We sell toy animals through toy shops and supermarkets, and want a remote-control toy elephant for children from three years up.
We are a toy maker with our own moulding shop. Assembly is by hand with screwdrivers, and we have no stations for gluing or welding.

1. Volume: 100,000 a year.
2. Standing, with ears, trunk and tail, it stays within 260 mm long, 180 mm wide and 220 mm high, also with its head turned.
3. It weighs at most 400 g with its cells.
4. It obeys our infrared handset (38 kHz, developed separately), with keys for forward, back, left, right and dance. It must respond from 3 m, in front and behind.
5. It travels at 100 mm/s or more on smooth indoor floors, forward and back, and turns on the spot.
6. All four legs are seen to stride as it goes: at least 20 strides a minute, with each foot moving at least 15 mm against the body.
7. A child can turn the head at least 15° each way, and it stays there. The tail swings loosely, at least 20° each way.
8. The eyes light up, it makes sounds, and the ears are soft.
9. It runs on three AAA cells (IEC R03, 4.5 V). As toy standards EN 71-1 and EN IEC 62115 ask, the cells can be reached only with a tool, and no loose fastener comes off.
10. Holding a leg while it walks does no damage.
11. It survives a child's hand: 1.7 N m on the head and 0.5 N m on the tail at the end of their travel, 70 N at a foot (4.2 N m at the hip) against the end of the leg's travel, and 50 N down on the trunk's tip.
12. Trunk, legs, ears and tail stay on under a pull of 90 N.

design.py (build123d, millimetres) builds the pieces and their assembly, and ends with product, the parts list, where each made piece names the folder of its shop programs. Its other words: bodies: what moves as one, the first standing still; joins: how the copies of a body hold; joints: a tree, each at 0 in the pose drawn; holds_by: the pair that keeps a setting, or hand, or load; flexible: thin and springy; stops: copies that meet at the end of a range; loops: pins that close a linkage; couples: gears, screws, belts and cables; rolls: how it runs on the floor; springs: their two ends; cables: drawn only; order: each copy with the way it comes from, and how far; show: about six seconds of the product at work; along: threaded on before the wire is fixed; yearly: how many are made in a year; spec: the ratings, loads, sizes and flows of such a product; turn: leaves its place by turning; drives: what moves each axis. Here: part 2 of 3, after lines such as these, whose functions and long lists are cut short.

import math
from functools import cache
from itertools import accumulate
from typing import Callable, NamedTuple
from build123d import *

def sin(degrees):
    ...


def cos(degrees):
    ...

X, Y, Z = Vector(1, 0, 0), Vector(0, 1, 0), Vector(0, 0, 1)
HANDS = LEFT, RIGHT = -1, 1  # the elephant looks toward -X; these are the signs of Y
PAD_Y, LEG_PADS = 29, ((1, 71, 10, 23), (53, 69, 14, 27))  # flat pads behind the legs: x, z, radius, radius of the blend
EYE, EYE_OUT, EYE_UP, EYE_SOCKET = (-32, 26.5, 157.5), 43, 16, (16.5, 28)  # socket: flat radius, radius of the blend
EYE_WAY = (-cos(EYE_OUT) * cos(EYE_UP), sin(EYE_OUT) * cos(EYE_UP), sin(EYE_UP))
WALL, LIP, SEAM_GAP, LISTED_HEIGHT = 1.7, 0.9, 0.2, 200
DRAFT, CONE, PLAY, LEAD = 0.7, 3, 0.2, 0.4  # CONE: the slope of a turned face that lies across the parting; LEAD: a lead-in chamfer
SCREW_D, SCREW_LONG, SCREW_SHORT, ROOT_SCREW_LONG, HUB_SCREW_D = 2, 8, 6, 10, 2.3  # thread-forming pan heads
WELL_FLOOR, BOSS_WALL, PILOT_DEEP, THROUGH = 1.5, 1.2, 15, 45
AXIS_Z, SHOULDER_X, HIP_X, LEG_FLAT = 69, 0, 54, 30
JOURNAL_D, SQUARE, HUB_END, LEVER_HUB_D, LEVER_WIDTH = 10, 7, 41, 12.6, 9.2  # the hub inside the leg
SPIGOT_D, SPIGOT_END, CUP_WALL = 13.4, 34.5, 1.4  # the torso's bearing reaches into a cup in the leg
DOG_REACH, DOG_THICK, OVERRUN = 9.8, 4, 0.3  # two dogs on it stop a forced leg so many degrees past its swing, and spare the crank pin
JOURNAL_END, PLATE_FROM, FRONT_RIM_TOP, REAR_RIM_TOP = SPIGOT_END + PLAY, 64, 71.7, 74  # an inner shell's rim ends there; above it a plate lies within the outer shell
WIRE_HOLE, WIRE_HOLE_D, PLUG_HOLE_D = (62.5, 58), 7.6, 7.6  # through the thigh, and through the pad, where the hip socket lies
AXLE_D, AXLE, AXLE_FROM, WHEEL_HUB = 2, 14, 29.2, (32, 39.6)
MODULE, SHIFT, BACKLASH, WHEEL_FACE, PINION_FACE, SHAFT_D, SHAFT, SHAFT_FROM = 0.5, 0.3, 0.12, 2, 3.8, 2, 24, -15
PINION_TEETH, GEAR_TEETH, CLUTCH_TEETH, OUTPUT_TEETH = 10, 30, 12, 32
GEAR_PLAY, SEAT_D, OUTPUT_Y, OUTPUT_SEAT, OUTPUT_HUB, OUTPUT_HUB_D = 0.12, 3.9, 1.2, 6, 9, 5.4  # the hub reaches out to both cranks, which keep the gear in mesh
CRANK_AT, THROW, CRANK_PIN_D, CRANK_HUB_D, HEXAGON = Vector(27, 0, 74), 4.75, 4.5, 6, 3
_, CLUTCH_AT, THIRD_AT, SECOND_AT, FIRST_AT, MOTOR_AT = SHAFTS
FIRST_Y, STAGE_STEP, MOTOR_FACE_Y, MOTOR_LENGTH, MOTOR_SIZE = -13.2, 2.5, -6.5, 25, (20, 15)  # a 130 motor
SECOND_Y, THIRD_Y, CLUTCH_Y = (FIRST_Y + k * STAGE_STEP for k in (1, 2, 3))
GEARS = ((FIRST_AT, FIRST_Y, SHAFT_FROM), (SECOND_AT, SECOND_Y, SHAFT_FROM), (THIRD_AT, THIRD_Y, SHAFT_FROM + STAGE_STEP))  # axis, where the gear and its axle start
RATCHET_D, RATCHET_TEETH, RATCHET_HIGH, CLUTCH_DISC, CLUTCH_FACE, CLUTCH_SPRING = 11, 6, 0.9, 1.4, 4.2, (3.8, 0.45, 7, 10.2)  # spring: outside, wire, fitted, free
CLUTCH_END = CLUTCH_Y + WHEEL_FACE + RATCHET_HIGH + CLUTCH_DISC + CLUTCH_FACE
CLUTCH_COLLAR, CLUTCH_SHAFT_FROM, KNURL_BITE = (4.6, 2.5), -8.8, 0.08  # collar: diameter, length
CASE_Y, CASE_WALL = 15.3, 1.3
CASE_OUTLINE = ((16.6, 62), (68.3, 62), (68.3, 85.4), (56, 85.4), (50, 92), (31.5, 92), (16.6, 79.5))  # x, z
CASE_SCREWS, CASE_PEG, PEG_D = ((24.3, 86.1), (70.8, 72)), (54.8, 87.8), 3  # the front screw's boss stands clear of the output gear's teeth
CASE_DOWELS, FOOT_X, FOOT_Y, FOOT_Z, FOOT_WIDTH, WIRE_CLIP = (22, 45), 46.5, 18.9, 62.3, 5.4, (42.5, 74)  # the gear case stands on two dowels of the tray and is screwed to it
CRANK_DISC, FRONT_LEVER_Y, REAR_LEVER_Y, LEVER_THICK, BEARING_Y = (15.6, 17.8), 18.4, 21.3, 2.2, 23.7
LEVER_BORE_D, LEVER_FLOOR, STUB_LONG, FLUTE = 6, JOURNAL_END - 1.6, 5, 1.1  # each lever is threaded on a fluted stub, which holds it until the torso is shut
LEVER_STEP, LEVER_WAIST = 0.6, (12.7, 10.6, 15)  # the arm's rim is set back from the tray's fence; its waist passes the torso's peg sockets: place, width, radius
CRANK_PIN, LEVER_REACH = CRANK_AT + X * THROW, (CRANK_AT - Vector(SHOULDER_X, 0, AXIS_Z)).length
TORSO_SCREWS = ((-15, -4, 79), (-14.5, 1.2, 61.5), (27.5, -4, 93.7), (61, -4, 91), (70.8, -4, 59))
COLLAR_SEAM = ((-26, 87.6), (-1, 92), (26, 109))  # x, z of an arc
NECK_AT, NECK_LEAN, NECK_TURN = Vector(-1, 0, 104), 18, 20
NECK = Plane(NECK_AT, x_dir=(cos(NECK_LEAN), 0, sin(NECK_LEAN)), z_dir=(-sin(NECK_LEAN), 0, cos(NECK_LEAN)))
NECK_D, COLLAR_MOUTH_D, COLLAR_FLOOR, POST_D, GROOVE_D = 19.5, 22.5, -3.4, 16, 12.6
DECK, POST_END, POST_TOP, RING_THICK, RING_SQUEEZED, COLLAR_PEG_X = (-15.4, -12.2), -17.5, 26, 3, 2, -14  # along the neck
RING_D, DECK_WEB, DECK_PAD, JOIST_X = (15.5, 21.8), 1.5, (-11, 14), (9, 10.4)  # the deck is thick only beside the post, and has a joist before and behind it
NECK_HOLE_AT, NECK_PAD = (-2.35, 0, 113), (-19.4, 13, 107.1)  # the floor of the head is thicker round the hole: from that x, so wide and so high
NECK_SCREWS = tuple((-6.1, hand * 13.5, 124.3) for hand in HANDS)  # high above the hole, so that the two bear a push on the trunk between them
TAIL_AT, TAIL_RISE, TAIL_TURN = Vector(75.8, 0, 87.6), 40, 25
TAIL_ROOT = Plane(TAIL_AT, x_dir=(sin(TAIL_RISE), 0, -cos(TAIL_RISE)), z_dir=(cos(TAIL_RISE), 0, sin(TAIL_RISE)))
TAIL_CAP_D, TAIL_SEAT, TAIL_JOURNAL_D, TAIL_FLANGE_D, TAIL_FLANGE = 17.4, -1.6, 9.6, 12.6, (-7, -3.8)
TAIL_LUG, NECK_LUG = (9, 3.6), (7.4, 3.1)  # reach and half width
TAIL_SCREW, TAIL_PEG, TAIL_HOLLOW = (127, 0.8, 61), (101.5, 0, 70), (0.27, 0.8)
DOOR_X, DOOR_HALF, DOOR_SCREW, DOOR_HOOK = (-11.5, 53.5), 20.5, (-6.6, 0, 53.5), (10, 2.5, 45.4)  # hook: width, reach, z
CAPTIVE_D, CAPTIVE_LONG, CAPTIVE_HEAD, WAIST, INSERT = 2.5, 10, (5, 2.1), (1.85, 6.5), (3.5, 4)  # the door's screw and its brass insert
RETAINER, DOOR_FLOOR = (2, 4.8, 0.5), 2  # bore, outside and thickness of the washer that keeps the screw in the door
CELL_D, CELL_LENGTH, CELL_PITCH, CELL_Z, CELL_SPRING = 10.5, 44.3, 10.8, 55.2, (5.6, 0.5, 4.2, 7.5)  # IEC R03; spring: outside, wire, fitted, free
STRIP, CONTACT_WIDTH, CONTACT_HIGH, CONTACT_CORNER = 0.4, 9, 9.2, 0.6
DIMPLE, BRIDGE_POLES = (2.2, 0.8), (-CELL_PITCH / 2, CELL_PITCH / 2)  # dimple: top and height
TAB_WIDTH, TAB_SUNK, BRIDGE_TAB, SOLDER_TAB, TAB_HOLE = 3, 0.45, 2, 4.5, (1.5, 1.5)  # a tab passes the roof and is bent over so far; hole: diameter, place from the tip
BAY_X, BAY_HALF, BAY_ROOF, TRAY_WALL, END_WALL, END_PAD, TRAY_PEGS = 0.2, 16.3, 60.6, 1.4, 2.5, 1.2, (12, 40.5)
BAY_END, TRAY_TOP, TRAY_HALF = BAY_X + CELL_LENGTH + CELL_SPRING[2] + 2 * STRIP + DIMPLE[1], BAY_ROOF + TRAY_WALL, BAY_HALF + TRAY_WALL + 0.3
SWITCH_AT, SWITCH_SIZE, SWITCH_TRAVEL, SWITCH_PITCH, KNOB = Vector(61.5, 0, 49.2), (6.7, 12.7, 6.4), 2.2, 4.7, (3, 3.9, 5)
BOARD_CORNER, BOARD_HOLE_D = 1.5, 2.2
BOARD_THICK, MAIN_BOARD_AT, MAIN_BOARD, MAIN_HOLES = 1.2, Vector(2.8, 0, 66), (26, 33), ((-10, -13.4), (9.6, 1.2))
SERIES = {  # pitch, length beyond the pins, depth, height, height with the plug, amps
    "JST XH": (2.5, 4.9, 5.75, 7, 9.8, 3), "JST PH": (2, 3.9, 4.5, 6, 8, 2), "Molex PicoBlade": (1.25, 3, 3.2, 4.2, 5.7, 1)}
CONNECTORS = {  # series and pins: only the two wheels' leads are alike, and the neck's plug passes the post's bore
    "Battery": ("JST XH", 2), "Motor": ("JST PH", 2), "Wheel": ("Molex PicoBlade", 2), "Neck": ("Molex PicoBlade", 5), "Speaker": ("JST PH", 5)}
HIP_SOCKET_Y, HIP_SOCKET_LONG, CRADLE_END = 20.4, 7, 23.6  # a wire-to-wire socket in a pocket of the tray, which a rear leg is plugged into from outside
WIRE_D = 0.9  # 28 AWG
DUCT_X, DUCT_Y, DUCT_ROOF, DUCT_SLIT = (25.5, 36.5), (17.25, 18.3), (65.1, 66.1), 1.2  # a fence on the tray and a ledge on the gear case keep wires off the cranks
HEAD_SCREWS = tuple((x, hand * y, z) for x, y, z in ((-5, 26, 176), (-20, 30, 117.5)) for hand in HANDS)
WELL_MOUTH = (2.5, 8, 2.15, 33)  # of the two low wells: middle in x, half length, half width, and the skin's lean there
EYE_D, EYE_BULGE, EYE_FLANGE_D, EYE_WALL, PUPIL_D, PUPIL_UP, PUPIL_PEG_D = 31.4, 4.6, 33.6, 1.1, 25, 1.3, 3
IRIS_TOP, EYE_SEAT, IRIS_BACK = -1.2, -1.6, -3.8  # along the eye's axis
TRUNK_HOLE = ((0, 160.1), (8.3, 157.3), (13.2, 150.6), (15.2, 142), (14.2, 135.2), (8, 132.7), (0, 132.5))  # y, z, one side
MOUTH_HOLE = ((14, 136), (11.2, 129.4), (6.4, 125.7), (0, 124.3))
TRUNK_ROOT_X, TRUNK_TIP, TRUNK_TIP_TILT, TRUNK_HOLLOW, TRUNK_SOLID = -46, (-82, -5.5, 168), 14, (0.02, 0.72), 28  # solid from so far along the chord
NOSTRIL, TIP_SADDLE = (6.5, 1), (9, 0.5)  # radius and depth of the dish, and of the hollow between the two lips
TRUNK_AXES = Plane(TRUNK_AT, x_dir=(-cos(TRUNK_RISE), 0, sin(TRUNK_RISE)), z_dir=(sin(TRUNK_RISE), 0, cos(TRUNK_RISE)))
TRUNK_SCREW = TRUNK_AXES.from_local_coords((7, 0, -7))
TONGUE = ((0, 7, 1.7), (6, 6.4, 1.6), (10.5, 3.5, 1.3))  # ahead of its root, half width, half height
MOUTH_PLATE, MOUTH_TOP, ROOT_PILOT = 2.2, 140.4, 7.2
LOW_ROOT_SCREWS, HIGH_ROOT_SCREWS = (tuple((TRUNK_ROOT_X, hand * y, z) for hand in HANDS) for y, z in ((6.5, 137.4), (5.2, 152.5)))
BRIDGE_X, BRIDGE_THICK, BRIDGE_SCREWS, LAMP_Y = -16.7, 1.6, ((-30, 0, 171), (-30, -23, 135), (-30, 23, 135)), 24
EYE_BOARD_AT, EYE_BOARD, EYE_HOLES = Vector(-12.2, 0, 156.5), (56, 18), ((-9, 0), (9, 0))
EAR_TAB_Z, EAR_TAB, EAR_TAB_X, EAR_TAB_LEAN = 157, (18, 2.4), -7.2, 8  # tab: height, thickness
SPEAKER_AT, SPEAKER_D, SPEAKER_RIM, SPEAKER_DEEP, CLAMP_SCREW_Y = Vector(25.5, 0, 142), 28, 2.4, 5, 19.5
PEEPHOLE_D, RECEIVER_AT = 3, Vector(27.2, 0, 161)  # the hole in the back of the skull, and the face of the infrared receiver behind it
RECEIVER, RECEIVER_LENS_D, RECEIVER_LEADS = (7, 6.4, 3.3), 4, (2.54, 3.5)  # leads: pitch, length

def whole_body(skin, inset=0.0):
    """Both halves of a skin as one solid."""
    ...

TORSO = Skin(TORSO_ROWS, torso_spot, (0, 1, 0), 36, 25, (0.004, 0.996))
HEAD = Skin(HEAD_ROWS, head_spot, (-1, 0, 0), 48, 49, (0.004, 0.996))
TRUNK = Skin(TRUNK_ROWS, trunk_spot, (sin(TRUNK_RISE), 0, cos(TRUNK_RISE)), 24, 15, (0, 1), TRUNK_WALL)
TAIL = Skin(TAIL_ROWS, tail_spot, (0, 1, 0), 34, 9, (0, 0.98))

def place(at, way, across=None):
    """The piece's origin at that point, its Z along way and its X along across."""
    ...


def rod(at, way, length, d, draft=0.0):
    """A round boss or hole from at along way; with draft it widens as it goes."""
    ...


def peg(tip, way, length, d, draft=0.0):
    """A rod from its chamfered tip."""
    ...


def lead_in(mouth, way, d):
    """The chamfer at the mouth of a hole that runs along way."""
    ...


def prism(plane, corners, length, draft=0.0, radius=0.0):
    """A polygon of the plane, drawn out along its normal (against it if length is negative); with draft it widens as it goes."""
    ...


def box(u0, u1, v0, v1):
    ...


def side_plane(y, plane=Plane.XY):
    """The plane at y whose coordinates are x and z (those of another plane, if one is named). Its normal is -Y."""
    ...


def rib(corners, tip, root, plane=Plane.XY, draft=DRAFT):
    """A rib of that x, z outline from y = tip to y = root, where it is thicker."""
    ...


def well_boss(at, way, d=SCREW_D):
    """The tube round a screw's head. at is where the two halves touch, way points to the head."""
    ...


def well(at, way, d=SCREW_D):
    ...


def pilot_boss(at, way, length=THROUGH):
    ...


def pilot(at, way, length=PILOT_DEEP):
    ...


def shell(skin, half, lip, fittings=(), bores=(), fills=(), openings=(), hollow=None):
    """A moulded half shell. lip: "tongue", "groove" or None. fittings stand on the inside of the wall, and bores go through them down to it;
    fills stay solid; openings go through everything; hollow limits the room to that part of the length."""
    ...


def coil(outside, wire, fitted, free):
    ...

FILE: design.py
def lever(y):
    """A slotted arm at y, on the hub that carries a leg. A rim as wide as the hub lets it bear a forced leg, also where the crank stands at dead centre."""
    tip, shoulder, (waist_at, waist, sweep) = LEVER_REACH + THROW + 0.3, BEARING_Y - PLAY, LEVER_WAIST
    with BuildPart() as part:
        with BuildSketch(Plane.XY.offset(y)):
            Circle(LEVER_HUB_D / 2)
            with Locations((tip / 2, 0)):
                SlotCenterToCenter(tip, LEVER_WIDTH)
        extrude(amount=LEVER_THICK)
        with BuildSketch(Plane.XY.offset(y + LEVER_STEP)):
            with Locations((tip / 2, 0)):
                SlotCenterToCenter(tip, LEVER_HUB_D)
            with Locations(*((waist_at, side * (waist / 2 + sweep)) for side in (-1, 1))):
                Circle(sweep, mode=Mode.SUBTRACT)
        extrude(amount=LEVER_THICK - LEVER_STEP)
        with BuildSketch(Plane.XY.offset(y)):
            with Locations((LEVER_REACH, 0)):
                SlotCenterToCenter(2 * THROW + 0.6, CRANK_PIN_D + PLAY)
        extrude(amount=LEVER_THICK, mode=Mode.SUBTRACT)
        add(rod(Z * (y + 1), Z, shoulder - y - 1, LEVER_HUB_D - 0.4, -DRAFT))
        add(rod(Z * shoulder, Z, JOURNAL_END - shoulder, JOURNAL_D, -0.5))
        chamfer(part.edges().sort_by(Axis.Z)[-1], LEAD)
        add(prism(Plane.XY.offset(HUB_END), box(*(s * (SQUARE - 0.05) / 2 for s in (-1, 1, -1, 1))), JOURNAL_END - HUB_END - 0.5, DRAFT, 0.5))
        chamfer(part.edges().group_by(Axis.Z)[-1], 0.3)
        add(rod(Z * LEVER_FLOOR, -Z, LEVER_FLOOR - y + 1, LEVER_BORE_D, DRAFT), mode=Mode.SUBTRACT)
        add(rod(Z * HUB_END, -Z, 10, 0.8 * HUB_SCREW_D, -0.55), mode=Mode.SUBTRACT)
    return part.part


def stub(x, hand, face, root, headings, shoulder=1.2):
    """Flutes on a leg's axis from y = root: a stub for the bore of the lever that starts at y = face, and a shoulder under it."""
    way, long = Y * hand, face + STUB_LONG - root
    tip = Vector(x, hand * (face + STUB_LONG), AXIS_Z)
    d = LEVER_BORE_D + 2 * (LEVER_FLOOR - face - STUB_LONG) * sin(DRAFT) - PLAY
    with BuildPart() as part:
        for heading in headings:
            add(prism(Plane(tip, x_dir=(cos(heading), 0, sin(heading)), z_dir=way), box(-0.2, d, -FLUTE / 2, FLUTE / 2), -long, 0.5))
        add(peg(tip, -way, long, d, DRAFT) + rod(tip - way * (STUB_LONG + 0.3), -way, long, d + 2 * shoulder, DRAFT), mode=Mode.INTERSECT)
    return part.part


def make_front_lever():
    return lever(FRONT_LEVER_Y)


def make_rear_lever():
    return lever(REAR_LEVER_Y)


def motor_section(play):
    """A 130 motor seen from its end, flats upright."""
    with BuildSketch() as section:
        Circle(MOTOR_SIZE[0] / 2 + play)
        Rectangle(MOTOR_SIZE[1] + 2 * play, 2 * MOTOR_SIZE[0], mode=Mode.INTERSECT)
    return section.sketch.face()


def make_leg_motor():
    """The shaft points along Z from the front face."""
    with BuildPart() as part:
        extrude(motor_section(0), MOTOR_LENGTH, dir=-Z)
        add(rod((0, 0, 0), Z, 1.6, 6))
        add(rod((0, 0, -MOTOR_LENGTH), -Z, 2, 10))
        with Locations((5.6, -4.6, -MOTOR_LENGTH - 1), (5.6, 4.6, -MOTOR_LENGTH - 1)):
            Box(0.4, 1.5, 2)
        add(rod((0, 0, -20), Z, 22, SHAFT_D + 0.05), mode=Mode.SUBTRACT)
    return part.part


def make_leg_motor_rotor():
    with BuildPart() as part:
        add(rod((0, 0, -19.95), Z, 29.45, SHAFT_D))
    return part.part


def case_half(hand):
    """A tub from the middle out to one side, with the seats that both halves have."""
    way, floor = Y * hand, CASE_OUTLINE[0][1]
    # axis, the ends of what turns there, the ends of its shaft, and the shaft's play
    seats = [(at, (y, y + WHEEL_FACE + PINION_FACE), (start, start + AXLE), 0) for at, y, start in GEARS]
    seats.append((CLUTCH_AT, (CLUTCH_Y, CLUTCH_END + CLUTCH_SPRING[2] + CLUTCH_COLLAR[1]), (CLUTCH_SHAFT_FROM, CLUTCH_SHAFT_FROM + SHAFT), 0.1))
    with BuildPart() as part:
        with BuildSketch(side_plane(0)) as outline:
            Polygon(*CASE_OUTLINE, align=None)
            fillet(outline.vertices(), 2.5)
        extrude(amount=CASE_Y, dir=way, taper=DRAFT)
        with BuildSketch(side_plane(0)) as room:
            Polygon(*CASE_OUTLINE, align=None)
            fillet(room.vertices(), 2.5)
            offset(amount=-CASE_WALL)
        extrude(amount=CASE_Y - CASE_WALL, dir=way, taper=DRAFT, mode=Mode.SUBTRACT)
        for at, gear, shaft, play in seats:
            tip, end = hand * gear[hand == RIGHT] + 0.15, hand * shaft[hand == RIGHT] + 0.1
            add(rod(at + way * tip, way, max(end + 1, CASE_Y - 0.5) - tip, SEAT_D, 0.5))
            add(rod(at + way * end, -way, end - tip + 1, SHAFT_D + play, 0 if play else 0.5), mode=Mode.SUBTRACT)
        add(rod(CRANK_AT + way * (CASE_Y - 3.2), way, 3, CRANK_HUB_D + 2.8, DRAFT))
        add(rod(CRANK_AT + way * CRANK_DISC[0], -way, 5, CRANK_HUB_D + PLAY, -0.5), mode=Mode.SUBTRACT)
        add(rib(box(*DUCT_X, *DUCT_ROOF), hand * DUCT_Y[0], hand * (CASE_Y - 0.5)))
        x, z = CASE_PEG
        add(rod((x, 0, z), way, CASE_Y, PEG_D + 2, -DRAFT))
        add(peg((x, hand * (CASE_Y + 3.5), z), -way, 3.5, PEG_D - 0.08, DRAFT))
        add(rod((x, 0, z), way, CASE_Y - 1.5, 2.2, -DRAFT), mode=Mode.SUBTRACT)
        with BuildSketch(Plane.XY.offset(FOOT_Z)):
            with Locations((FOOT_X, hand * (FOOT_Y + 2.1 + CASE_Y - 1) / 2)):
                Rectangle(FOOT_WIDTH, FOOT_Y + 2.1 - CASE_Y + 1)
            with Locations((FOOT_X, hand * (FOOT_Y + 2))):
                SlotCenterToCenter(4, SCREW_D + 0.3, rotation=90, mode=Mode.SUBTRACT)
        extrude(amount=WELL_FLOOR)
        for x in CASE_DOWELS:
            add(rod((x, 0, floor - 1), Z, CASE_WALL + 2, PEG_D + 0.1), mode=Mode.SUBTRACT)
    return part.part


def rear_stub(hand, root):
    """Three flutes, which straddle the end of the motor."""
    toward_motor = math.degrees(math.atan2(MOTOR_AT.Z - AXIS_Z, MOTOR_AT.X - HIP_X))
    return stub(HIP_X, hand, REAR_LEVER_Y, root, [toward_motor + turn for turn in (60, 180, 300)])


def within_case(hand):
    """A tub's room, out to the middle of its walls."""
    outline = Wire.make_polygon([(x, 0, z) for x, z in CASE_OUTLINE])
    return Solid.extrude(Face(outline.offset_2d(-CASE_WALL * 0.75)), Y * hand * (CASE_Y - 0.2))


def pinion_room():
    return rod(MOTOR_AT + Y * (MOTOR_FACE_Y - 1.8), -Y, 10, 7, DRAFT)


def make_gear_case_left():
    with BuildPart() as part:
        add(case_half(LEFT))
        with BuildPart():
            add(rod(MOTOR_AT + Y * MOTOR_FACE_Y, -Y, CASE_Y + MOTOR_FACE_Y - 0.5, 9.6, DRAFT))
            add(rod(FIRST_AT, -Y, CASE_Y, MODULE * GEAR_TEETH + 1.6, -DRAFT), mode=Mode.SUBTRACT)
        add(rod(MOTOR_AT, -Y, THROUGH, 6.2), mode=Mode.SUBTRACT)
        add(pinion_room(), mode=Mode.SUBTRACT)
        add(rear_stub(LEFT, CASE_Y - 0.5))
        x, z = CASE_SCREWS[-1]
        add(rib(box(x - 3.4, x - 1.3, z - 0.9, z + 0.9), 0.5 - CASE_Y, 0))
        for x, z in CASE_SCREWS:
            add(pilot_boss((x, 0, z), Y, CASE_Y - 0.5))
            add(pilot((x, 0, z), Y, CASE_Y - 1.5), mode=Mode.SUBTRACT)
    return part.part


def make_gear_case_right():
    end = MOTOR_FACE_Y + MOTOR_LENGTH + 0.05
    place = Plane(MOTOR_AT, x_dir=X, z_dir=Y)
    with BuildPart() as part:
        add(case_half(RIGHT))
        extrude(place.offset(CASE_Y - 1) * motor_section(1.4), end + 2.3 - CASE_Y, dir=Y, taper=DRAFT)
        extrude(place.offset(end) * motor_section(0.05), end + 1, dir=-Y, taper=-0.5, mode=Mode.SUBTRACT)
        add(rod(MOTOR_AT, Y, THROUGH, 10.1), mode=Mode.SUBTRACT)
        add(rear_stub(RIGHT, end + 0.8))
        x, z = WIRE_CLIP
        for side in (-1, 1):
            add(rib(box(x + side * (WIRE_D / 2 + 0.05), x + side * (WIRE_D / 2 + 1.35), z - 2, z + 2), CASE_Y + 2.6, CASE_Y - 0.5))
        add(rib(box(MOTOR_AT.X + 3, MOTOR_AT.X + 6.6, MOTOR_AT.Z - 6.2, MOTOR_AT.Z + 6.2), end + 3, end - 1, draft=0), mode=Mode.SUBTRACT)
        for x, z in CASE_SCREWS:
            add(rod((x, 0, z), Y, CASE_Y, 2.1 * SCREW_D + 2.7, -DRAFT))
        x, z = CASE_SCREWS[0]
        add(well_boss((x, 0, z), Y) & within_case(RIGHT))
        add([well((x, 0, z), Y) for x, z in CASE_SCREWS], mode=Mode.SUBTRACT)
    return part.part


# Torso, neck and tail

def above_collar_seam(lift):
    """The seam rises a degree to both sides, for the torso's draft."""
    (x0, z0), middle, (x1, z1) = COLLAR_SEAM
    with BuildPart() as part:
        with BuildSketch(side_plane(0).move(Location((0, 0, lift - 0.2)))) as section:
            with BuildLine():
                ThreePointArc((x0, z0), middle, (x1, z1))
                Polyline((x1, z1), (x1, 120), (x0, 120), (x0, z0))
            make_face()
        for hand in HANDS:
            extrude(section.sketch, 40, dir=(0, hand * cos(1), sin(1)))
    return part.part


def door_outline(play):
    """The door seen from below; its ends slant for the torso's draft."""
    (x0, x1), half = DOOR_X, DOOR_HALF + play
    with BuildPart() as part:
        with BuildSketch(Plane.XY.offset(35)) as plan:
            Polygon((x0 - play, 0), (x0 + 0.5 - play, -half), (x1 - 0.5 + play, -half), (x1 + play, 0), (x1 - 0.5 + play, half), (x0 + 0.5 - play, half), align=None)
            fillet([v for v in plan.vertices() if abs(v.Y) > 1], 6 + play)
        extrude(amount=23)
    return part.part


def dished(level, radius, slope):
    """All outward of a shallow cone about the tail's axis, which passes the journal at that level."""
    def at(r):
        return r, level + (r - TAIL_JOURNAL_D / 2) * sin(slope)

    with BuildPart() as part:
        with BuildSketch(side_plane(0, TAIL_ROOT)):
            Polygon((0, at(1)[1]), at(1), at(radius), (radius, 6), (0, 6), align=None)
        revolve(axis=Axis(TAIL_AT, TAIL_ROOT.z_dir))
    return part.part


def stop_y(reach, half_width, angle):
    """Where the corner of a lug stands across the middle when it has turned by angle."""
    return reach * sin(angle) + half_width * cos(angle)


def plug_hole(hand):
    return rod((WIRE_HOLE[0], hand * (PAD_Y + 1), WIRE_HOLE[1]), -Y * hand, 8, PLUG_HOLE_D, -DRAFT)


def torso_notches():
    """What the seam passes through: the door's opening, the tail's recess and the switch's slot."""
    wide, long = KNOB[0] / 2 + 0.4, (KNOB[1] + SWITCH_TRAVEL) / 2 + 0.4
    slot = box(SWITCH_AT.X - wide, SWITCH_AT.X + wide, -long, long)
    return [door_outline(SEAM_GAP), dished(TAIL_SEAT - PLAY, TAIL_CAP_D / 2 + 0.25, CONE), prism(Plane.XY.offset(40), slot, SWITCH_AT.Z - 40)]


def journal_bore(at, way):
    """A leg's bearing, from its chamfered inner end out through the spigot."""
    mouth, d = at + way * BEARING_Y, JOURNAL_D + PLAY
    return rod(mouth - way * PLAY, way, SPIGOT_END - BEARING_Y + 1, d, -0.5) + lead_in(mouth, way, d)


def torso_half(hand):
    way, wall = Y * hand, hand * 32
    start = hand * (0.15 if hand == LEFT else 1.2)
    axes = [Vector(x, 0, AXIS_Z) for x in (SHOULDER_X, HIP_X)]
    sockets = [Vector(CASE_PEG[0], hand * (CASE_Y + 0.1), CASE_PEG[1]), *(Vector(x, hand * (TRAY_HALF + 0.1), BAY_ROOF) for x in TRAY_PEGS)]
    fittings = [
        *(rod(at + way * BEARING_Y, way, 6, SPIGOT_D - 0.4, DRAFT) for at in axes),
        *(rod(at, way, 16, PEG_D + 2.4, DRAFT) for at in sockets),
        rib(box(-30, 30, DECK[1] - 0.15 - DECK_WEB, DECK[1] - 0.15), start, wall, NECK, 0.5),
        rib(box(*DECK_PAD, DECK[0] + 0.15, DECK[1] - 0.5), start + hand * 0.05, wall, NECK, 0.5),
        *(rib(box(*(end * x for x in JOIST_X), POST_END - 3, DECK[0] + 0.6), start + hand * 0.3, wall, NECK, 0.5) for end in (-1, 1)),
        *(rib(box(end * 7.4, end * 4.6, POST_END - 2.8, POST_END - 0.4), hand * stop_y(*NECK_LUG, NECK_TURN), wall, NECK, 0.5) for end in (-1, 1)),
        *(rib(box(end * 7.3, end * 5, POST_END - 1, DECK[0] + 0.6), hand * 6.8, wall, NECK, 0.5) for end in (-1, 1)),
        rib(box(-8.6, -6, TAIL_FLANGE[0] + 0.2, TAIL_FLANGE[1] + 1), hand * stop_y(*TAIL_LUG, TAIL_TURN), hand * 22, TAIL_ROOT, 0.5),
        rib(box(SWITCH_AT.X - 0.6, SWITCH_AT.X + 0.6, 40, SWITCH_AT.Z - 0.08), hand * 3.9, wall, draft=0.5),
        *(rib(box(x - 9, x, z - 0.55, z + 0.55), min(y, 0) - 1.5, wall, draft=0.5) for x, y, z in TORSO_SCREWS[:2] if hand == LEFT),
        *(rib(box(x - 0.55, x + 0.55, z, z + 9), y - 0.5, wall, draft=0.5) for x, y, z in TORSO_SCREWS[2:4] if hand == LEFT),
        *((well_boss if hand == RIGHT else pilot_boss)(at, Y) for at in TORSO_SCREWS)]
    bores = [
        *(rod(at - way, way, 17, PEG_D + 0.16, -0.5) + lead_in(at, way, PEG_D + 0.1) for at in sockets),
        *(pilot(at, Y) for at in TORSO_SCREWS if hand == LEFT)]
    openings = [
        above_collar_seam(-SEAM_GAP / 2), *torso_notches(), plug_hole(hand),
        rod(NECK.from_local_coords((0, 0, DECK[0] - 0.5)), NECK.z_dir, 4.5, GROOVE_D + 2 * PLAY),
        rod(NECK.from_local_coords((COLLAR_PEG_X, 0, DECK[0] - 0.5)), NECK.z_dir, 4.5, PEG_D + 0.7),
        rod(TAIL_AT + TAIL_ROOT.z_dir * (TAIL_FLANGE[1] - 0.1), TAIL_ROOT.z_dir, 4, TAIL_JOURNAL_D + 2 * PLAY),
        *(well(at, Y) for at in TORSO_SCREWS if hand == RIGHT)]
    seat, long = dished(TAIL_FLANGE[1] + PLAY, 24, -CONE), SPIGOT_END - PAD_Y + 1
    with BuildPart() as part:
        add(shell(TORSO, hand, "tongue" if hand == LEFT else "groove", fittings, bores, [seat], openings))
        for at in axes:
            dogs = box(at.X - DOG_REACH, at.X + DOG_REACH, at.Z - DOG_THICK / 2, at.Z + DOG_THICK / 2)
            add(peg(at + way * SPIGOT_END, -way, long, SPIGOT_D, 0.5) + rib(dogs, hand * (SPIGOT_END - 2 * LEAD), hand * (PAD_Y - 0.9), draft=0.5))
            add(journal_bore(at, way), mode=Mode.SUBTRACT)
    return part.part


def make_torso_left():
    return torso_half(LEFT)


def make_torso_right():
    return torso_half(RIGHT)


def make_collar():
    mouth, bore = COLLAR_MOUTH_D / 2, POST_D / 2 + PLAY
    with BuildPart() as room:
        add(whole_body(TORSO, WALL))
        add(prism(NECK.offset(-1.5), box(-40, 40, -40, 40), 20), mode=Mode.SUBTRACT)
    with BuildPart() as part:
        add(whole_body(TORSO))
        add(above_collar_seam(SEAM_GAP), mode=Mode.INTERSECT)
        add(room, mode=Mode.SUBTRACT)
        with BuildSketch(side_plane(0, NECK)):
            Polygon((0, DECK[1]), (bore + 1.4, DECK[1]), (bore + 1.55, COLLAR_FLOOR - 1.5), (mouth + 1.3, COLLAR_FLOOR - 1.5), (mouth + 1.4, -1), (0, -1), align=None)
        revolve(axis=Axis(NECK_AT, NECK.z_dir))
        add(rod(NECK.from_local_coords((COLLAR_PEG_X, 0, DECK[1] - DECK_WEB - 0.1)), NECK.z_dir, 14, PEG_D, 0.5) & whole_body(TORSO, WALL / 2))
        add(prism(NECK, box(-40, 40, -40, 40), 20), mode=Mode.SUBTRACT)
        add(rod(NECK.offset(COLLAR_FLOOR).origin, NECK.z_dir, 6, COLLAR_MOUTH_D, 1), mode=Mode.SUBTRACT)
        add(rod(NECK_AT, -NECK.z_dir, 16, 2 * bore, DRAFT), mode=Mode.SUBTRACT)
    return part.part


def neck_bore(past=1):
    with BuildPart() as part:
        with BuildSketch(side_plane(0, NECK)):
            Polygon((0, POST_END - 4), (4.6, POST_END - 4), (4.8, DECK[1] + 1.8), (6.2, DECK[1] + 1.8), (6.35, 0), (7.8, 0), (7.8 + (POST_TOP + past) * sin(DRAFT), POST_TOP + past), (0, POST_TOP + past), align=None)
        revolve(axis=Axis(NECK_AT, NECK.z_dir))
    return part.part


def make_neck_post():
    shoulder, outer, post, groove = COLLAR_FLOOR + RING_SQUEEZED, NECK_D / 2, POST_D / 2, GROOVE_D / 2
    with BuildPart() as part:
        with BuildSketch(side_plane(0, NECK)):
            Polygon((0, POST_END - 0.4), (post - 0.4, POST_END), (post, POST_END + 0.4), (post, DECK[0] - 0.07), (groove, DECK[0] + 0.03), (groove, DECK[1] + 0.35), (post, DECK[1] + 0.45),
                    (post, shoulder - 0.04), (outer, shoulder + 0.06), (outer, POST_TOP), (0, POST_TOP + 0.5), align=None)
        revolve(axis=Axis(NECK_AT, NECK.z_dir))
        add(prism(NECK.offset(POST_END + 0.5), box(-NECK_LUG[0], NECK_LUG[0], -NECK_LUG[1], NECK_LUG[1]), -3.2))
        x, y, z = NECK_SCREWS[1]
        back, web, front = x - 0.03, x - WELL_FLOOR + 0.03, x - 5
        channel = ((back, z - 3.9), (back, z + 3.6), (front, z + 3.6), (front, z + 2.1), (web, z + 2.1), (web, z - 2.3), (front, z - 2.3), (front, z - 3.9))
        for hand in HANDS:
            add(rib(channel, hand * (y + 3), hand * 8.5, draft=0.5))
        add(neck_bore(), mode=Mode.SUBTRACT)
        for hand in HANDS:
            add(rod((x + 1, hand * y, z), -X, 4, SCREW_D + 0.2), mode=Mode.SUBTRACT)
            add(rib(box(x - 3, x + 1, z - SCREW_D / 2 - 0.12, z + SCREW_D / 2 + 0.12), hand * y, hand * (y + 4)), mode=Mode.SUBTRACT)
    return part.part


def make_neck_ring():
    """A sponge washer at its free thickness; squeezed by a third, it gives the neck its friction."""
    with BuildPart() as part:
        Cylinder(RING_D[1] / 2, RING_THICK)
        Hole(RING_D[0] / 2)
    return part.part


def tail_root():
    """The plate that lies in the rump, with journal, flange and stop lug."""
    cap, (low, high) = TAIL_CAP_D / 2, TAIL_FLANGE
    with BuildPart() as part:
        with BuildSketch(side_plane(0, TAIL_ROOT)):
            with BuildLine():
                Polyline((0, 1.5), (0, low - 0.25), (TAIL_FLANGE_D / 2, low), (TAIL_FLANGE_D / 2, high - 0.1), (TAIL_JOURNAL_D / 2, high), (TAIL_JOURNAL_D / 2, TAIL_SEAT),
                         (cap, TAIL_SEAT + (cap - TAIL_JOURNAL_D / 2) * sin(CONE)), (cap, 0.1))
                RadiusArc((cap, 0.1), (0, 1.5), -26)
            make_face()
        revolve(axis=Axis(TAIL_AT, TAIL_ROOT.z_dir))
        add(prism(TAIL_ROOT.offset(low + 0.1), box(-TAIL_LUG[0], -4, -TAIL_LUG[1], TAIL_LUG[1]), high - low - 0.35))
    return part.part


def tail_half(hand):
    screw, peg = Vector(TAIL_SCREW), Vector(TAIL_PEG)
    behind = prism(TAIL_ROOT.offset(TAIL_SEAT + 0.5), box(-15, 15, -15, 15), -10)
    if hand == RIGHT:
        wall = shell(TAIL, hand, None, [well_boss(screw, Y), rod(peg + Y * 0.1, Y, 8, PEG_D + 2.4, DRAFT)], [rod(peg - Y, Y, 9, PEG_D + 0.16, -0.5)], (), [well(screw, Y), behind], TAIL_HOLLOW)
    else:
        wall = shell(TAIL, hand, None, [pilot_boss(screw, Y), rib(box(screw.X - 0.6, screw.X + 0.6, screw.Z - 10, screw.Z + 10), -0.3, -9), rod(peg + Y * 2, -Y, 9, PEG_D, 0.5)], [pilot(screw, Y)], (), [behind], TAIL_HOLLOW)
    with BuildPart() as root:
        add(tail_root())
        add(prism(side_plane(hand * 0.05), box(60, 95, 70, 105), hand * 20), mode=Mode.SUBTRACT)
    with BuildPart() as part:
        add([wall, root.part])
    return part.part


def make_tail_left():
    return tail_half(LEFT)


def make_tail_right():
    return tail_half(RIGHT)



def door_well(grow=0.0):
    """The room for the head of the door's screw; grown by the wall, its boss."""
    return rod(Vector(DOOR_SCREW) - Z * (DOOR_FLOOR - grow), -Z, 12, CAPTIVE_HEAD[0] + 0.3 + 1.2 * grow, DRAFT)


def make_battery_door():
    """The hook at its rear lies on the inside of the belly."""
    wide, reach, z = DOOR_HOOK
    with BuildPart() as inside:
        add(door_well(DOOR_FLOOR))
        for x in (BAY_X + 10, BAY_END - 10):
            add(prism(Plane.XY.offset(CELL_Z - CELL_D / 2), box(x - 0.55, x + 0.55, -BAY_HALF + 3, BAY_HALF - 3), -12, DRAFT))
        add(prism(Plane.XY.offset(z + 1.7), box(DOOR_X[1] - 2.3, DOOR_X[1] + 1, -wide / 2, wide / 2), -4, DRAFT))
        add(whole_body(TORSO, WALL / 2), mode=Mode.INTERSECT)
    with BuildPart() as hook:
        add(prism(Plane.XY.offset(z + 1.7), box(DOOR_X[1] - 1, DOOR_X[1] + reach, 0.2 - wide / 2, wide / 2 - 0.2), -3, DRAFT))
        add(whole_body(TORSO, WALL + 0.08), mode=Mode.INTERSECT)
    with BuildPart() as part:
        add(whole_body(TORSO))
        add(door_outline(1), mode=Mode.INTERSECT)
        add(whole_body(TORSO, WALL), mode=Mode.SUBTRACT)
        add(inside)
        add(door_outline(0), mode=Mode.INTERSECT)
        add(hook)
        add([door_well(), rod(DOOR_SCREW, -Z, DOOR_FLOOR + 1, CAPTIVE_D + 0.2), rod(DOOR_SCREW, -Z, RETAINER[2], RETAINER[1] - 0.08)], mode=Mode.SUBTRACT)
    return part.part


def make_door_screw():
    """A captive pan head screw. It is driven through the retainer once; after that its waist slides in it, and the end of its thread keeps it in the door."""
    (head, high), (waist, free), half = CAPTIVE_HEAD, WAIST, CAPTIVE_D / 2
    with BuildPart() as part:
        with BuildSketch(Plane.XZ):
            Polygon((0, -CAPTIVE_LONG), (half - 0.3, -CAPTIVE_LONG), (half, 0.3 - CAPTIVE_LONG), (half, -free), (waist / 2, -free), (waist / 2, 0),
                    (head / 2, 0), (head / 2, 0.45 * high), (0.3 * head, high), (0, high), align=None)
        revolve(axis=Axis.Z)
        with Locations((0, 0, high)):
            Box(CAPTIVE_D, 0.5, 2, mode=Mode.SUBTRACT)
            Box(0.5, CAPTIVE_D, 2, mode=Mode.SUBTRACT)
    return part.part


def make_screw_retainer():
    bore, outside, thick = RETAINER
    with BuildPart() as part:
        Cylinder(outside / 2, thick, align=(Align.CENTER, Align.CENTER, Align.MAX))
        Hole(bore / 2)
    return part.part


def make_door_insert():
    d, length = INSERT
    with BuildPart() as part:
        Cylinder(d / 2, length, align=(Align.CENTER, Align.CENTER, Align.MAX))
        Hole(CAPTIVE_D / 2)
    return part.part


def contact_place(inward, y):
    return place((BAY_X if inward > 0 else BAY_END, y, BAY_ROOF), X * inward, Y * inward)

def connector_size(kind):
    """Length, depth and height of a socket, and its height with the plug."""
    series, pins = CONNECTORS[kind]
    pitch, ends, depth, high, mated, _ = SERIES[series]
    return pitch * (pins - 1) + ends, depth, high, mated


def hip_pocket(hand, grow=-0.03):
    """The room of a hip socket, open to the side."""
    (x, z), (half, deep) = WIRE_HOLE, (size / 2 + grow for size in connector_size("Wheel")[:2])
    return rib(box(x - half, x + half, z - deep, z + deep), hand * HIP_SOCKET_Y, hand * THROUGH, draft=0)


def tray_arms():
    """Behind the bay the roof carries the switch between two posts, and a pocket for each hip socket, slit underneath for its lead."""
    roof, (wide, long, high), (x, z) = Plane.XY.offset(BAY_ROOF), SWITCH_SIZE, WIRE_HOLE
    half, deep = (size / 2 for size in connector_size("Wheel")[:2])
    front, back = SWITCH_AT.X - wide / 2 + 0.02, SWITCH_AT.X + wide / 2 - 0.02
    with BuildPart() as part:
        add(prism(roof, box(BAY_END + END_WALL, back + 1.3, -long / 2 - 1.3, long / 2 + 1.3), TRAY_WALL))
        add(prism(roof, box(x - half - 1.3, x + half + 1.3, -CRADLE_END, CRADLE_END), TRAY_WALL))
        for hand in HANDS:
            add(prism(roof, box(front - 1.3, back + 1.3, hand * (SWITCH_PITCH + 0.6), hand * (long / 2 + 1.3)), SWITCH_AT.Z + high - 3 - BAY_ROOF, -0.5))
            add(prism(roof, box(x - half - 1.3, x + half + 1.3, hand * (HIP_SOCKET_Y - 1.2), hand * CRADLE_END), z - deep - 1.1 - BAY_ROOF, -0.5))
            mouth = rib(box(x - half + 0.1, x + half - 0.1, z - deep + 0.1, z + deep - 0.1), hand * (CRADLE_END - LEAD), hand * (CRADLE_END + 0.1), draft=45)
            slit = prism(Plane.XY.offset(z + 0.8), box(x - 1.25, x + 1.25, hand * BAY_HALF, hand * PAD_Y), -5, 0.5)
            add([hip_pocket(hand), mouth, slit], mode=Mode.SUBTRACT)
        add(prism(Plane.XY.offset(SWITCH_AT.Z + high), box(front, back, -long / 2 - 0.05, long / 2 + 0.05), -4), mode=Mode.SUBTRACT)
        add(prism(roof.offset(TRAY_WALL), box(SWITCH_AT.X - 2.2, SWITCH_AT.X + 2.2, -SWITCH_PITCH - 1, SWITCH_PITCH + 1), -8, 0.5), mode=Mode.SUBTRACT)
        add(whole_body(TORSO, WALL + 0.2), mode=Mode.INTERSECT)
    return part.part


def under_stub(hand, half, y0, y1, draft=0.0):
    """From the shoulder's axis down to the roof."""
    return prism(Plane.XY.offset(AXIS_Z), box(SHOULDER_X - half, SHOULDER_X + half, hand * y0, hand * y1), BAY_ROOF - AXIS_Z, draft)


def tray_ends():
    """The planes of the contacts' backs at the roof, with X toward the cells."""
    return [Plane(contact_place(inward, 0).position, x_dir=X * inward, z_dir=Z) for inward in (1, -1)]


def tray_bay():
    """The walls round three cells, side by side along Y. Each contact slides in between pads of the end wall and T-shaped posts."""
    roof, under, edge = Plane.XY.offset(BAY_ROOF), -13, CONTACT_WIDTH / 2 + 0.1
    with BuildPart() as part:
        add(prism(roof, box(BAY_X - END_WALL, BAY_END + END_WALL, -TRAY_HALF, TRAY_HALF), under, -0.5))
        add(prism(roof, box(BAY_X - END_PAD, BAY_END + END_PAD, -BAY_HALF, BAY_HALF), under - 1, 0.5), mode=Mode.SUBTRACT)
        for end in tray_ends():
            add([prism(end, box(-END_PAD - 0.5, 0, k * CELL_PITCH - 2.8, k * CELL_PITCH + 2.8), under, -0.5) for k in (-1, 0, 1)])
            for y0, y1 in ((-BAY_HALF - 0.4, -CELL_PITCH - edge), (edge - CELL_PITCH, -edge), (CELL_PITCH + edge, BAY_HALF + 0.4)):
                add(prism(end, box(-END_PAD - 0.3, STRIP + 0.3, y0, y1), -CONTACT_HIGH / 2, -0.5))
                add(prism(end, box(STRIP + 0.05, STRIP + 1.15, max(y0 - 1, -BAY_HALF - 0.5), min(y1 + 1, BAY_HALF + 0.5)), -CONTACT_HIGH / 2, -0.5))
        add(prism(Plane.XY.offset(DOOR_HOOK[2] + 2.6), box(BAY_END - 1, BAY_END + 4, -DOOR_HOOK[0] / 2 - 0.3, DOOR_HOOK[0] / 2 + 0.3), -6, DRAFT), mode=Mode.SUBTRACT)
        add(whole_body(TORSO, WALL + 0.2), mode=Mode.INTERSECT)
    return part.part


def tray_roof():
    """With the boss for the door's screw, slots for the contacts' tabs, fences, pegs, the front levers' stubs, and seats for gear case and main board."""
    nut, tab, fence, cheek = Vector(DOOR_SCREW), TAB_WIDTH / 2 + 0.15, DUCT_ROOF[0] - DUCT_SLIT, MAIN_BOARD[1] / 2 + 0.3
    posts = [MAIN_BOARD_AT + Vector(x, y) for x, y in MAIN_HOLES]
    with BuildPart() as part:
        add(prism(Plane.XY.offset(BAY_ROOF), box(nut.X - INSERT[0] - 0.4, BAY_END + END_WALL, -TRAY_HALF, TRAY_HALF), TRAY_WALL))
        add(rod(nut, Z, BAY_ROOF - nut.Z, 2 * INSERT[0], DRAFT))
        add([lead_in(nut, Z, CAPTIVE_D + 0.8), rod(nut, Z, 8, CAPTIVE_D + 0.5), rod((nut.X, 0, TRAY_TOP), -Z, INSERT[1], INSERT[0])], mode=Mode.SUBTRACT)
        add([prism(end.offset(low), box(-back, 1.2, y - tab, y + tab), 2) for end in tray_ends() for y, reach in ((-CELL_PITCH, SOLDER_TAB), (CELL_PITCH / 2, BRIDGE_TAB))
             for low, back in ((0, 0), (TRAY_WALL - TAB_SUNK - STRIP, STRIP), (TRAY_WALL - TAB_SUNK, reach + 0.3))], mode=Mode.SUBTRACT)
        add([pilot_boss(at, Z, at.Z - TRAY_TOP + 0.5) for at in posts] + [peg((x, 0, TRAY_TOP + 2), -Z, 2.5, PEG_D) for x in CASE_DOWELS])
        add([pilot(at, Z, at.Z - BAY_ROOF + 0.5) for at in posts], mode=Mode.SUBTRACT)
        for hand in HANDS:
            add([prism(Plane.XY.offset(fence), box(*DUCT_X, hand * DUCT_Y[0], hand * DUCT_Y[1]), BAY_ROOF - fence, DRAFT),
                 *(peg((x, hand * (TRAY_HALF + 4), BAY_ROOF), -Y * hand, 5, PEG_D) for x in TRAY_PEGS),
                 rod((FOOT_X, hand * FOOT_Y, FOOT_Z), -Z, SCREW_SHORT - 1, 0.8 * SCREW_D + 2 * BOSS_WALL + 0.2, -DRAFT),
                 prism(Plane.XY.offset(AXIS_Z + 3.4), box(SHOULDER_X - 3.4, SHOULDER_X + 3.4, hand * cheek, hand * (TRAY_HALF - 0.12)), TRAY_TOP - AXIS_Z - 3.5, 0.5),
                 under_stub(hand, 3.1, cheek + 0.5, FRONT_LEVER_Y - 0.25, -0.5), stub(SHOULDER_X, hand, FRONT_LEVER_Y, cheek + 0.5, (0, 90, 180, 270), 0)])
    return part.part


def make_battery_tray():
    """An open-bottomed box for the cells, and the chassis of all that is in the torso."""
    with BuildPart() as part:
        add([tray_bay(), tray_roof(), tray_arms()])
        add([pilot((FOOT_X, hand * FOOT_Y, FOOT_Z), Z, SCREW_SHORT) for hand in HANDS], mode=Mode.SUBTRACT)
    return part.part


def tab_length(reach):
    """Of a tab that is still straight, from the top edge of its plate."""
    return TRAY_WALL - TAB_SUNK + reach - 2 * STRIP + math.pi / 2 * 1.5 * STRIP


def contact(poles, reach, bent=True):
    """A plate on Z = 0 with its top edge on Y = 0. A dimple at each pole meets a cell's pip between the tray's posts, or centres a spring.
    The tab is bent over once the contact is in the tray. A long one has a hole for its wire; a bridge has one for the die's pilots."""
    (top, high), floor, level = DIMPLE, TRAY_WALL - TAB_SUNK, CELL_Z - BAY_ROOF
    with BuildPart() as part:
        with BuildSketch():
            RectangleRounded(CONTACT_WIDTH + poles[-1] - poles[0], CONTACT_HIGH, CONTACT_CORNER, align=(Align.CENTER, Align.MAX))
            if not bent:
                Rectangle(TAB_WIDTH, tab_length(reach), align=(Align.CENTER, Align.MIN))
        extrude(amount=STRIP)
        if bent:
            with BuildSketch(Plane.YZ) as bend:
                Polygon((0, 0), (floor, 0), (floor, -reach), (floor + STRIP, -reach), (floor + STRIP, STRIP), (0, STRIP), align=None)
                fillet(bend.vertices().sort_by_distance((floor + STRIP, STRIP))[0], 2 * STRIP)
                fillet(bend.vertices().sort_by_distance((floor, 0))[0], STRIP)
            extrude(amount=TAB_WIDTH / 2, both=True)
        for z, mode in ((STRIP, Mode.ADD), (0, Mode.SUBTRACT)):
            with Locations(*((x, level, z) for x in poles)):
                Cone(top / 2 + high, top / 2, high, align=(Align.CENTER, Align.CENTER, Align.MIN), mode=mode)
        if len(poles) > 1:
            add(rod((0, level, -1), Z, 2, TAB_HOLE[0]), mode=Mode.SUBTRACT)
        elif bent:
            add(rod((0, 0, TAB_HOLE[1] - reach), Y, 2, TAB_HOLE[0]), mode=Mode.SUBTRACT)
        else:
            add(rod((0, tab_length(reach) - TAB_HOLE[1], -1), Z, 2, TAB_HOLE[0]), mode=Mode.SUBTRACT)
    return part.part


def make_bridge_contact():
    return contact(BRIDGE_POLES, BRIDGE_TAB)


def make_end_contact():
    return contact((0,), SOLDER_TAB)


def make_cell_spring():
    return coil(*CELL_SPRING)


def make_cell():
    """AAA, IEC R03."""
    with BuildPart() as part:
        Cylinder(10.3 / 2, CELL_LENGTH - 1.2, align=(Align.CENTER, Align.CENTER, Align.MIN))
        chamfer(part.edges().filter_by(GeomType.CIRCLE), 0.4)
        add(rod(Z * (CELL_LENGTH - 1.2), Z, 1.2, 3.7))
    return part.part


def make_switch():
    """SS12D10 slide switch; its face is on Z = 0 and it slides along Y."""
    with BuildPart() as part:
        Box(*SWITCH_SIZE, align=(Align.CENTER, Align.CENTER, Align.MIN))
        with Locations(*((0, k * SWITCH_PITCH, SWITCH_SIZE[2] + 2.5) for k in (-1, 0, 1))):
            Box(0.8, 1.3, 5)
        with Locations((0, 0, 1.2)):
            Box(5.1, 7 + SWITCH_TRAVEL, 1.5, mode=Mode.SUBTRACT)
        Box(KNOB[0] + 0.1, KNOB[1] + 0.1 + SWITCH_TRAVEL, 1, mode=Mode.SUBTRACT)
    return part.part


def make_switch_slider():
    with BuildPart() as part:
        with Locations((0, 0, 1.2)):
            Box(5, 7, 1.4)
        with Locations((0, 0, 0.3 - KNOB[2] / 2)):
            Box(KNOB[0], KNOB[1], KNOB[2] + 0.6)
    return part.part


def bare_board(size, holes):
    with BuildPart() as part:
        with BuildSketch():
            RectangleRounded(*size, BOARD_CORNER)
            with Locations(*holes):
                Circle(BOARD_HOLE_D / 2, mode=Mode.SUBTRACT)
        extrude(amount=BOARD_THICK)
    return part.part


def make_main_board():
    return bare_board(MAIN_BOARD, MAIN_HOLES)


def make_eye_board():
    return bare_board(EYE_BOARD, EYE_HOLES)


def socket(kind, high=None):
    """A shrouded header with the key slot in its side; a longer one is the socket on a lead."""
    long, deep, header, _ = connector_size(kind)
    high = high or header
    with BuildPart() as part:
        Box(long, deep, high, align=(Align.CENTER, Align.CENTER, Align.MIN))
        with Locations((0, 0, high)):
            Box(long - 1, deep - 1, 2 * (header - 1.5), mode=Mode.SUBTRACT)
        with Locations((0, deep / 2, high)):
            Box(long / 2, 2, 2 * (header - 2.5), mode=Mode.SUBTRACT)
    return part.part


def plug(kind):
    """A crimp housing with its key, as it sits in its header."""
    long, deep, _, mated = connector_size(kind)
    standing = (Align.CENTER, Align.CENTER, Align.MIN)
    with BuildPart() as part:
        with Locations((0, 0, 1.5)):
            Box(long - 0.96, deep - 0.96, mated - 1.5, align=standing)
        with Locations((0, deep / 2 - 0.4, 3)):
            Box(long / 2 - 0.1, 0.6, mated - 3, align=standing)
        with Locations((0, 0, mated - 1)):
            Box(long - 0.1, deep - 0.1, 1, align=standing)
    return part.part


def make_battery_socket():
    return socket("Battery")


def make_battery_plug():
    return plug("Battery")


def make_motor_socket():
    return socket("Motor")


def make_motor_plug():
    return plug("Motor")


def make_wheel_socket():
    return socket("Wheel")


def make_wheel_plug():
    return plug("Wheel")


def make_neck_socket():
    return socket("Neck")


def make_neck_plug():
    return plug("Neck")


def make_speaker_socket():
    return socket("Speaker")


def make_speaker_plug():
    return plug("Speaker")


def make_hip_socket():
    return socket("Wheel", HIP_SOCKET_LONG)


# Head

def eye_plane(hand):
    way = Vector(EYE_WAY[0], hand * EYE_WAY[1], EYE_WAY[2])
    return Plane((EYE[0], hand * EYE[1], EYE[2]), x_dir=Z.cross(way), z_dir=way)


def face_window(side, x0, x1, flare=0.0, inset=0.0):
    """A hole in the face from one side of its y, z outline at x1, widening by flare degrees toward x0. An outline that starts off the middle is closed by a line."""
    def outline(x, grow):
        middle = (side[0][1] + side[-1][1]) / 2 if not side[0][0] else side[0][1]
        half = [(y, z - middle) for y, z in side]
        half = [(y * (1 + grow / math.hypot(y, z)), middle + z * (1 + grow / math.hypot(y, z))) for y, z in half]
        points = [(x, y, z) for y, z in half + [(-y, z) for y, z in half[-2::-1] if y]]
        if side[0][0]:
            return Wire([Edge.make_spline(points), Edge.make_line(points[-1], points[0])])
        return Wire([Edge.make_spline(points, periodic=True)])

    return Solid.make_loft([outline(x1, -inset), outline(x0, (x1 - x0) * sin(flare) - inset)], True)


def eye_hole(hand, past=1):
    return rod(eye_plane(hand).offset(-WALL - past).origin, eye_plane(hand).z_dir, WALL + 2 * past, EYE_D + PLAY - 2 * (past - 1) * math.tan(math.radians(1)), 1)


def face_windows():
    return [face_window(TRUNK_HOLE, -65, TRUNK_ROOT_X, DRAFT), face_window(MOUTH_HOLE, -65, TRUNK_ROOT_X - 0.5, DRAFT)]


def eye_seat(hand):
    """The flat inside the face on which an eye's flange lies."""
    return Solid.extrude(Face(Wire.make_circle(EYE_FLANGE_D / 2 + PLAY, eye_plane(hand).offset(EYE_SEAT))), X * 2)


def make_face_shell():
    """The trunk's root sits in a socket with a floor, and is screwed to it high and low."""
    above_mouth = prism(Plane.XY.offset(LOW_ROOT_SCREWS[0][2] - 3.4), box(-70, -30, -25, 25), 40)
    socket = face_window(TRUNK_HOLE, -60, TRUNK_ROOT_X + WALL, DRAFT, -WALL) & above_mouth
    gussets = [prism(Plane.YZ.offset(x - 3.5), box(y, 1.5 * y, z - 0.55, z + 0.55), -25, 0.5) for x, y, z in HEAD_SCREWS[:2]]
    return shell(
        HEAD, 1, "groove",
        fittings=[socket, *gussets, *(pilot_boss(at, X) for at in HEAD_SCREWS + BRIDGE_SCREWS)],
        bores=[pilot(at, X) for at in HEAD_SCREWS + BRIDGE_SCREWS],
        openings=[*map(eye_hole, HANDS), *map(eye_seat, HANDS), *face_windows(), *(rod(Vector(at) - X, X, 4, SCREW_D + 0.3) for at in LOW_ROOT_SCREWS + HIGH_ROOT_SCREWS)])


def ear_tab_plane():
    """Y and Z across the ear's tab, its normal toward the back of the head."""
    return Plane((EAR_TAB_X, 0, EAR_TAB_Z), x_dir=Y, z_dir=(cos(EAR_TAB_LEAN), 0, -sin(EAR_TAB_LEAN)))


def ear_notches():
    """Through both sides of the head's rim, for the ears' tabs."""
    (high, thick), tab = EAR_TAB, ear_tab_plane()
    top, bottom = (tab.from_local_coords((0, v, thick)) for v in (high / 2 + 0.3, -high / 2))
    return prism(side_plane(48), ((top.X, top.Z), (top.X - 6, top.Z + 0.1), (bottom.X - 6, bottom.Z - 0.1), (bottom.X, bottom.Z)), 96)


def neck_hole(length=11):
    """Upright, and just wide enough for the leaning post."""
    return rod(NECK_HOLE_AT, -Z, length, NECK_D + 0.7, DRAFT)


def speaker_holes():
    places = [Vector(0, 0, 0), *(Vector(0, r * cos(360 * k / count), r * sin(360 * k / count)) for r, count in ((5.2, 6), (10.4, 12)) for k in range(count))]
    return [rod(SPEAKER_AT + place, X, 10, 1.8) for place in places]


def clamp_screws():
    return [SPEAKER_AT + Vector(-SPEAKER_DEEP, hand * CLAMP_SCREW_Y, 0) for hand in HANDS]


def neck_webs():
    """A cradle behind the post from boss to boss, a web under each boss, and the pad round the hole."""
    (x, y, z), (front, half, top) = NECK_SCREWS[1], NECK_PAD
    sections = (box(-y, y, z - 0.65, z + 0.65), *(box(hand * y - 0.6, hand * y + 0.6, NECK_AT.Z, z - 0.3) for hand in HANDS))
    return [*(prism(Plane.YZ.offset(x + 0.2), section, 36, 0.5) for section in sections), prism(Plane.YZ.offset(front), box(-half, half, top - 5, top), 22, 0.5)]


def peephole():
    return rod(RECEIVER_AT, X, 8, PEEPHOLE_D, 1)


def well_mouth(hand):
    """A low well runs out through the skin at a slant; its lip is cut back to where it is thick enough to fill."""
    (x, long, wide, lean), (_, y, z) = WELL_MOUTH, HEAD_SCREWS[-1]
    with BuildPart() as part:
        with BuildSketch(Plane((x, hand * abs(y), z), x_dir=X, z_dir=(0, hand * sin(lean), -cos(lean)))):
            Ellipse(long, wide)
        extrude(amount=6)
    return part.part


def make_head_back():
    screws = [*NECK_SCREWS, *clamp_screws()]
    seat, (wide, high, deep) = Plane(RECEIVER_AT, x_dir=Y, z_dir=X), RECEIVER
    nest = prism(seat.offset(0.8 - deep), box(-wide / 2, wide / 2, -high / 2 - 1.3, high / 2 + 1.3), 10, DRAFT)
    return shell(
        HEAD, -1, "tongue",
        fittings=[rod(SPEAKER_AT - X * SPEAKER_RIM, X, 12, SPEAKER_D + 2.6, DRAFT), nest, *(well_boss(at, X) for at in HEAD_SCREWS), *(pilot_boss(at, -X) for at in screws), *neck_webs()],
        bores=[rod(SPEAKER_AT, -X, 4, SPEAKER_D + PLAY, DRAFT), rod(SPEAKER_AT - X, X, 12, SPEAKER_D - 2, -DRAFT), *(pilot(at, -X) for at in screws),
               prism(seat, box(-wide, wide, -high / 2 - 0.1, high / 2 + 0.1), -deep, DRAFT), rod(RECEIVER_AT - X, X, 8, RECEIVER_LENS_D + PLAY, -DRAFT),
               rod(NECK.offset(12).origin, NECK.z_dir, POST_TOP - 10, NECK_D + 0.1)],
        openings=[neck_hole(), ear_notches(), peephole(), *speaker_holes(), *(well(at, X) for at in HEAD_SCREWS), *map(well_mouth, HANDS)])


def beyond_trunk_tip():
    """All past the tip's face, which is dished and rises to a lip in front and behind."""
    plane = Plane(TRUNK_TIP, x_dir=Y, z_dir=(-sin(TRUNK_TIP_TILT), 0, cos(TRUNK_TIP_TILT)))
    dish = plane.offset(NOSTRIL[0] - NOSTRIL[1]) * Sphere(NOSTRIL[0], mode=Mode.PRIVATE)
    saddle = rod(plane.from_local_coords((-12, 0, TIP_SADDLE[0] - TIP_SADDLE[1])), Y, 24, 2 * TIP_SADDLE[0])
    return prism(plane, box(-15, 15, -15, 15), 25) + dish + saddle


def behind_trunk_root():
    return prism(Plane.YZ.offset(TRUNK_ROOT_X), box(-20, 20, 120, 185), 30)


def solid_trunk():
    return prism(TRUNK_AXES.offset(-25), box(TRUNK_SOLID, 50, -20, 20), 50)


def root_pilots(moulding, screws):
    with BuildPart() as part:
        add(moulding)
        with Locations(Plane.YZ.offset(TRUNK_ROOT_X)), Locations(*((y, z) for _, y, z in screws)):
            Hole(0.4 * SCREW_D, ROOT_PILOT)
    return part.part


def trunk_top_moulding():
    way = -TRUNK_AXES.z_dir
    lugs = [prism(TRUNK_AXES, box(-6, 7.8, y - 1.8, y + 1.8), 20, 0.5) for _, y, _ in HIGH_ROOT_SCREWS]
    return shell(TRUNK, 1, "groove", [pilot_boss(TRUNK_SCREW, way), *lugs], [pilot(TRUNK_SCREW, way)], [solid_trunk()], [beyond_trunk_tip(), behind_trunk_root()], TRUNK_HOLLOW)


def make_trunk_top():
    return root_pilots(trunk_top_moulding(), HIGH_ROOT_SCREWS)


def trunk_bottom_moulding():
    way = -TRUNK_AXES.z_dir
    lugs = [prism(TRUNK_AXES.offset(-3.2), box(-12, -1, y - 1.9, y + 1.9), -20, DRAFT) for _, y, _ in LOW_ROOT_SCREWS]
    return shell(TRUNK, -1, "tongue", [well_boss(TRUNK_SCREW, way), *lugs], (), [solid_trunk()], [beyond_trunk_tip(), behind_trunk_root(), well(TRUNK_SCREW, way)], TRUNK_HOLLOW)


def make_trunk_bottom():
    return root_pilots(trunk_bottom_moulding(), LOW_ROOT_SCREWS)


def make_mouth():
    """A red trough with a tongue, on a plate that the trunk's two lower screws hold."""
    back, floor = TRUNK_ROOT_X + WALL, MOUTH_HOLE[-1][1]
    with BuildPart() as part:
        add(face_window(MOUTH_HOLE, back - 15, back, -DRAFT, 0.15))
        add(face_window(MOUTH_HOLE, back - 16, back, DRAFT, 1.75), mode=Mode.SUBTRACT)
        add(prism(side_plane(20), ((back - 18, floor - 2), (back - 13.6, floor - 2), (back - 8, floor + 8), (back + 1, floor + 7.8), (back + 1, floor + 15), (back - 18, floor + 15)), 40), mode=Mode.SUBTRACT)
        add(prism(Plane.YZ.offset(back), ((-7, floor - 0.6), (7, floor - 0.6), (13.5, floor + 5), (13.5, MOUTH_TOP), (-13.5, MOUTH_TOP), (-13.5, floor + 5)), MOUTH_PLATE, radius=2))
        add(Solid.make_loft([Wire.make_ellipse(wide, high, Plane((back - ahead, 0, floor + 2.2), x_dir=Y, z_dir=X)) for ahead, wide, high in TONGUE], True))
        for at in LOW_ROOT_SCREWS:
            add(rod(Vector(at) + X * (WALL - 1), X, 4, SCREW_D + 0.3), mode=Mode.SUBTRACT)
    return part.part


def make_eye_dome():
    """Z is the eye's axis, 0 at the face."""
    rim, flange = EYE_D / 2, EYE_FLANGE_D / 2
    curve_r = (rim ** 2 + (EYE_BULGE - 0.3) ** 2) / (2 * (EYE_BULGE - 0.3))
    with BuildPart() as part:
        with BuildSketch(Plane.XZ):
            with BuildLine():
                outside, inside = (CenterArc((0, EYE_BULGE - curve_r), r, 90, -math.degrees(math.asin(reach / r))) for r, reach in ((curve_r, rim), (curve_r - EYE_WALL, rim - EYE_WALL)))
                Polyline(outside @ 1, (rim, EYE_SEAT), (flange, EYE_SEAT), (flange, EYE_SEAT - EYE_WALL), (rim - EYE_WALL, EYE_SEAT - EYE_WALL), inside @ 1)
                Line(inside @ 0, outside @ 0)
            make_face()
        revolve(axis=Axis.Z)
    return part.part


def make_iris():
    """A translucent cup behind the dome, whose whole back the lamp lights."""
    rim, flange, seat = EYE_D / 2 - EYE_WALL - 0.15, EYE_FLANGE_D / 2, EYE_SEAT - EYE_WALL
    with BuildPart() as part:
        with BuildSketch(Plane.XZ):
            Polygon((0, IRIS_TOP), (rim - 0.05, IRIS_TOP), (rim, seat), (flange, seat), (flange, IRIS_BACK), (rim - 1.1, IRIS_BACK), (rim - 1.2, IRIS_TOP - 1.2), (0, IRIS_TOP - 1.2), align=None)
        revolve(axis=Axis.Z)
        with Locations((0, PUPIL_UP)):
            Hole((PUPIL_PEG_D + 0.1) / 2)
    return part.part
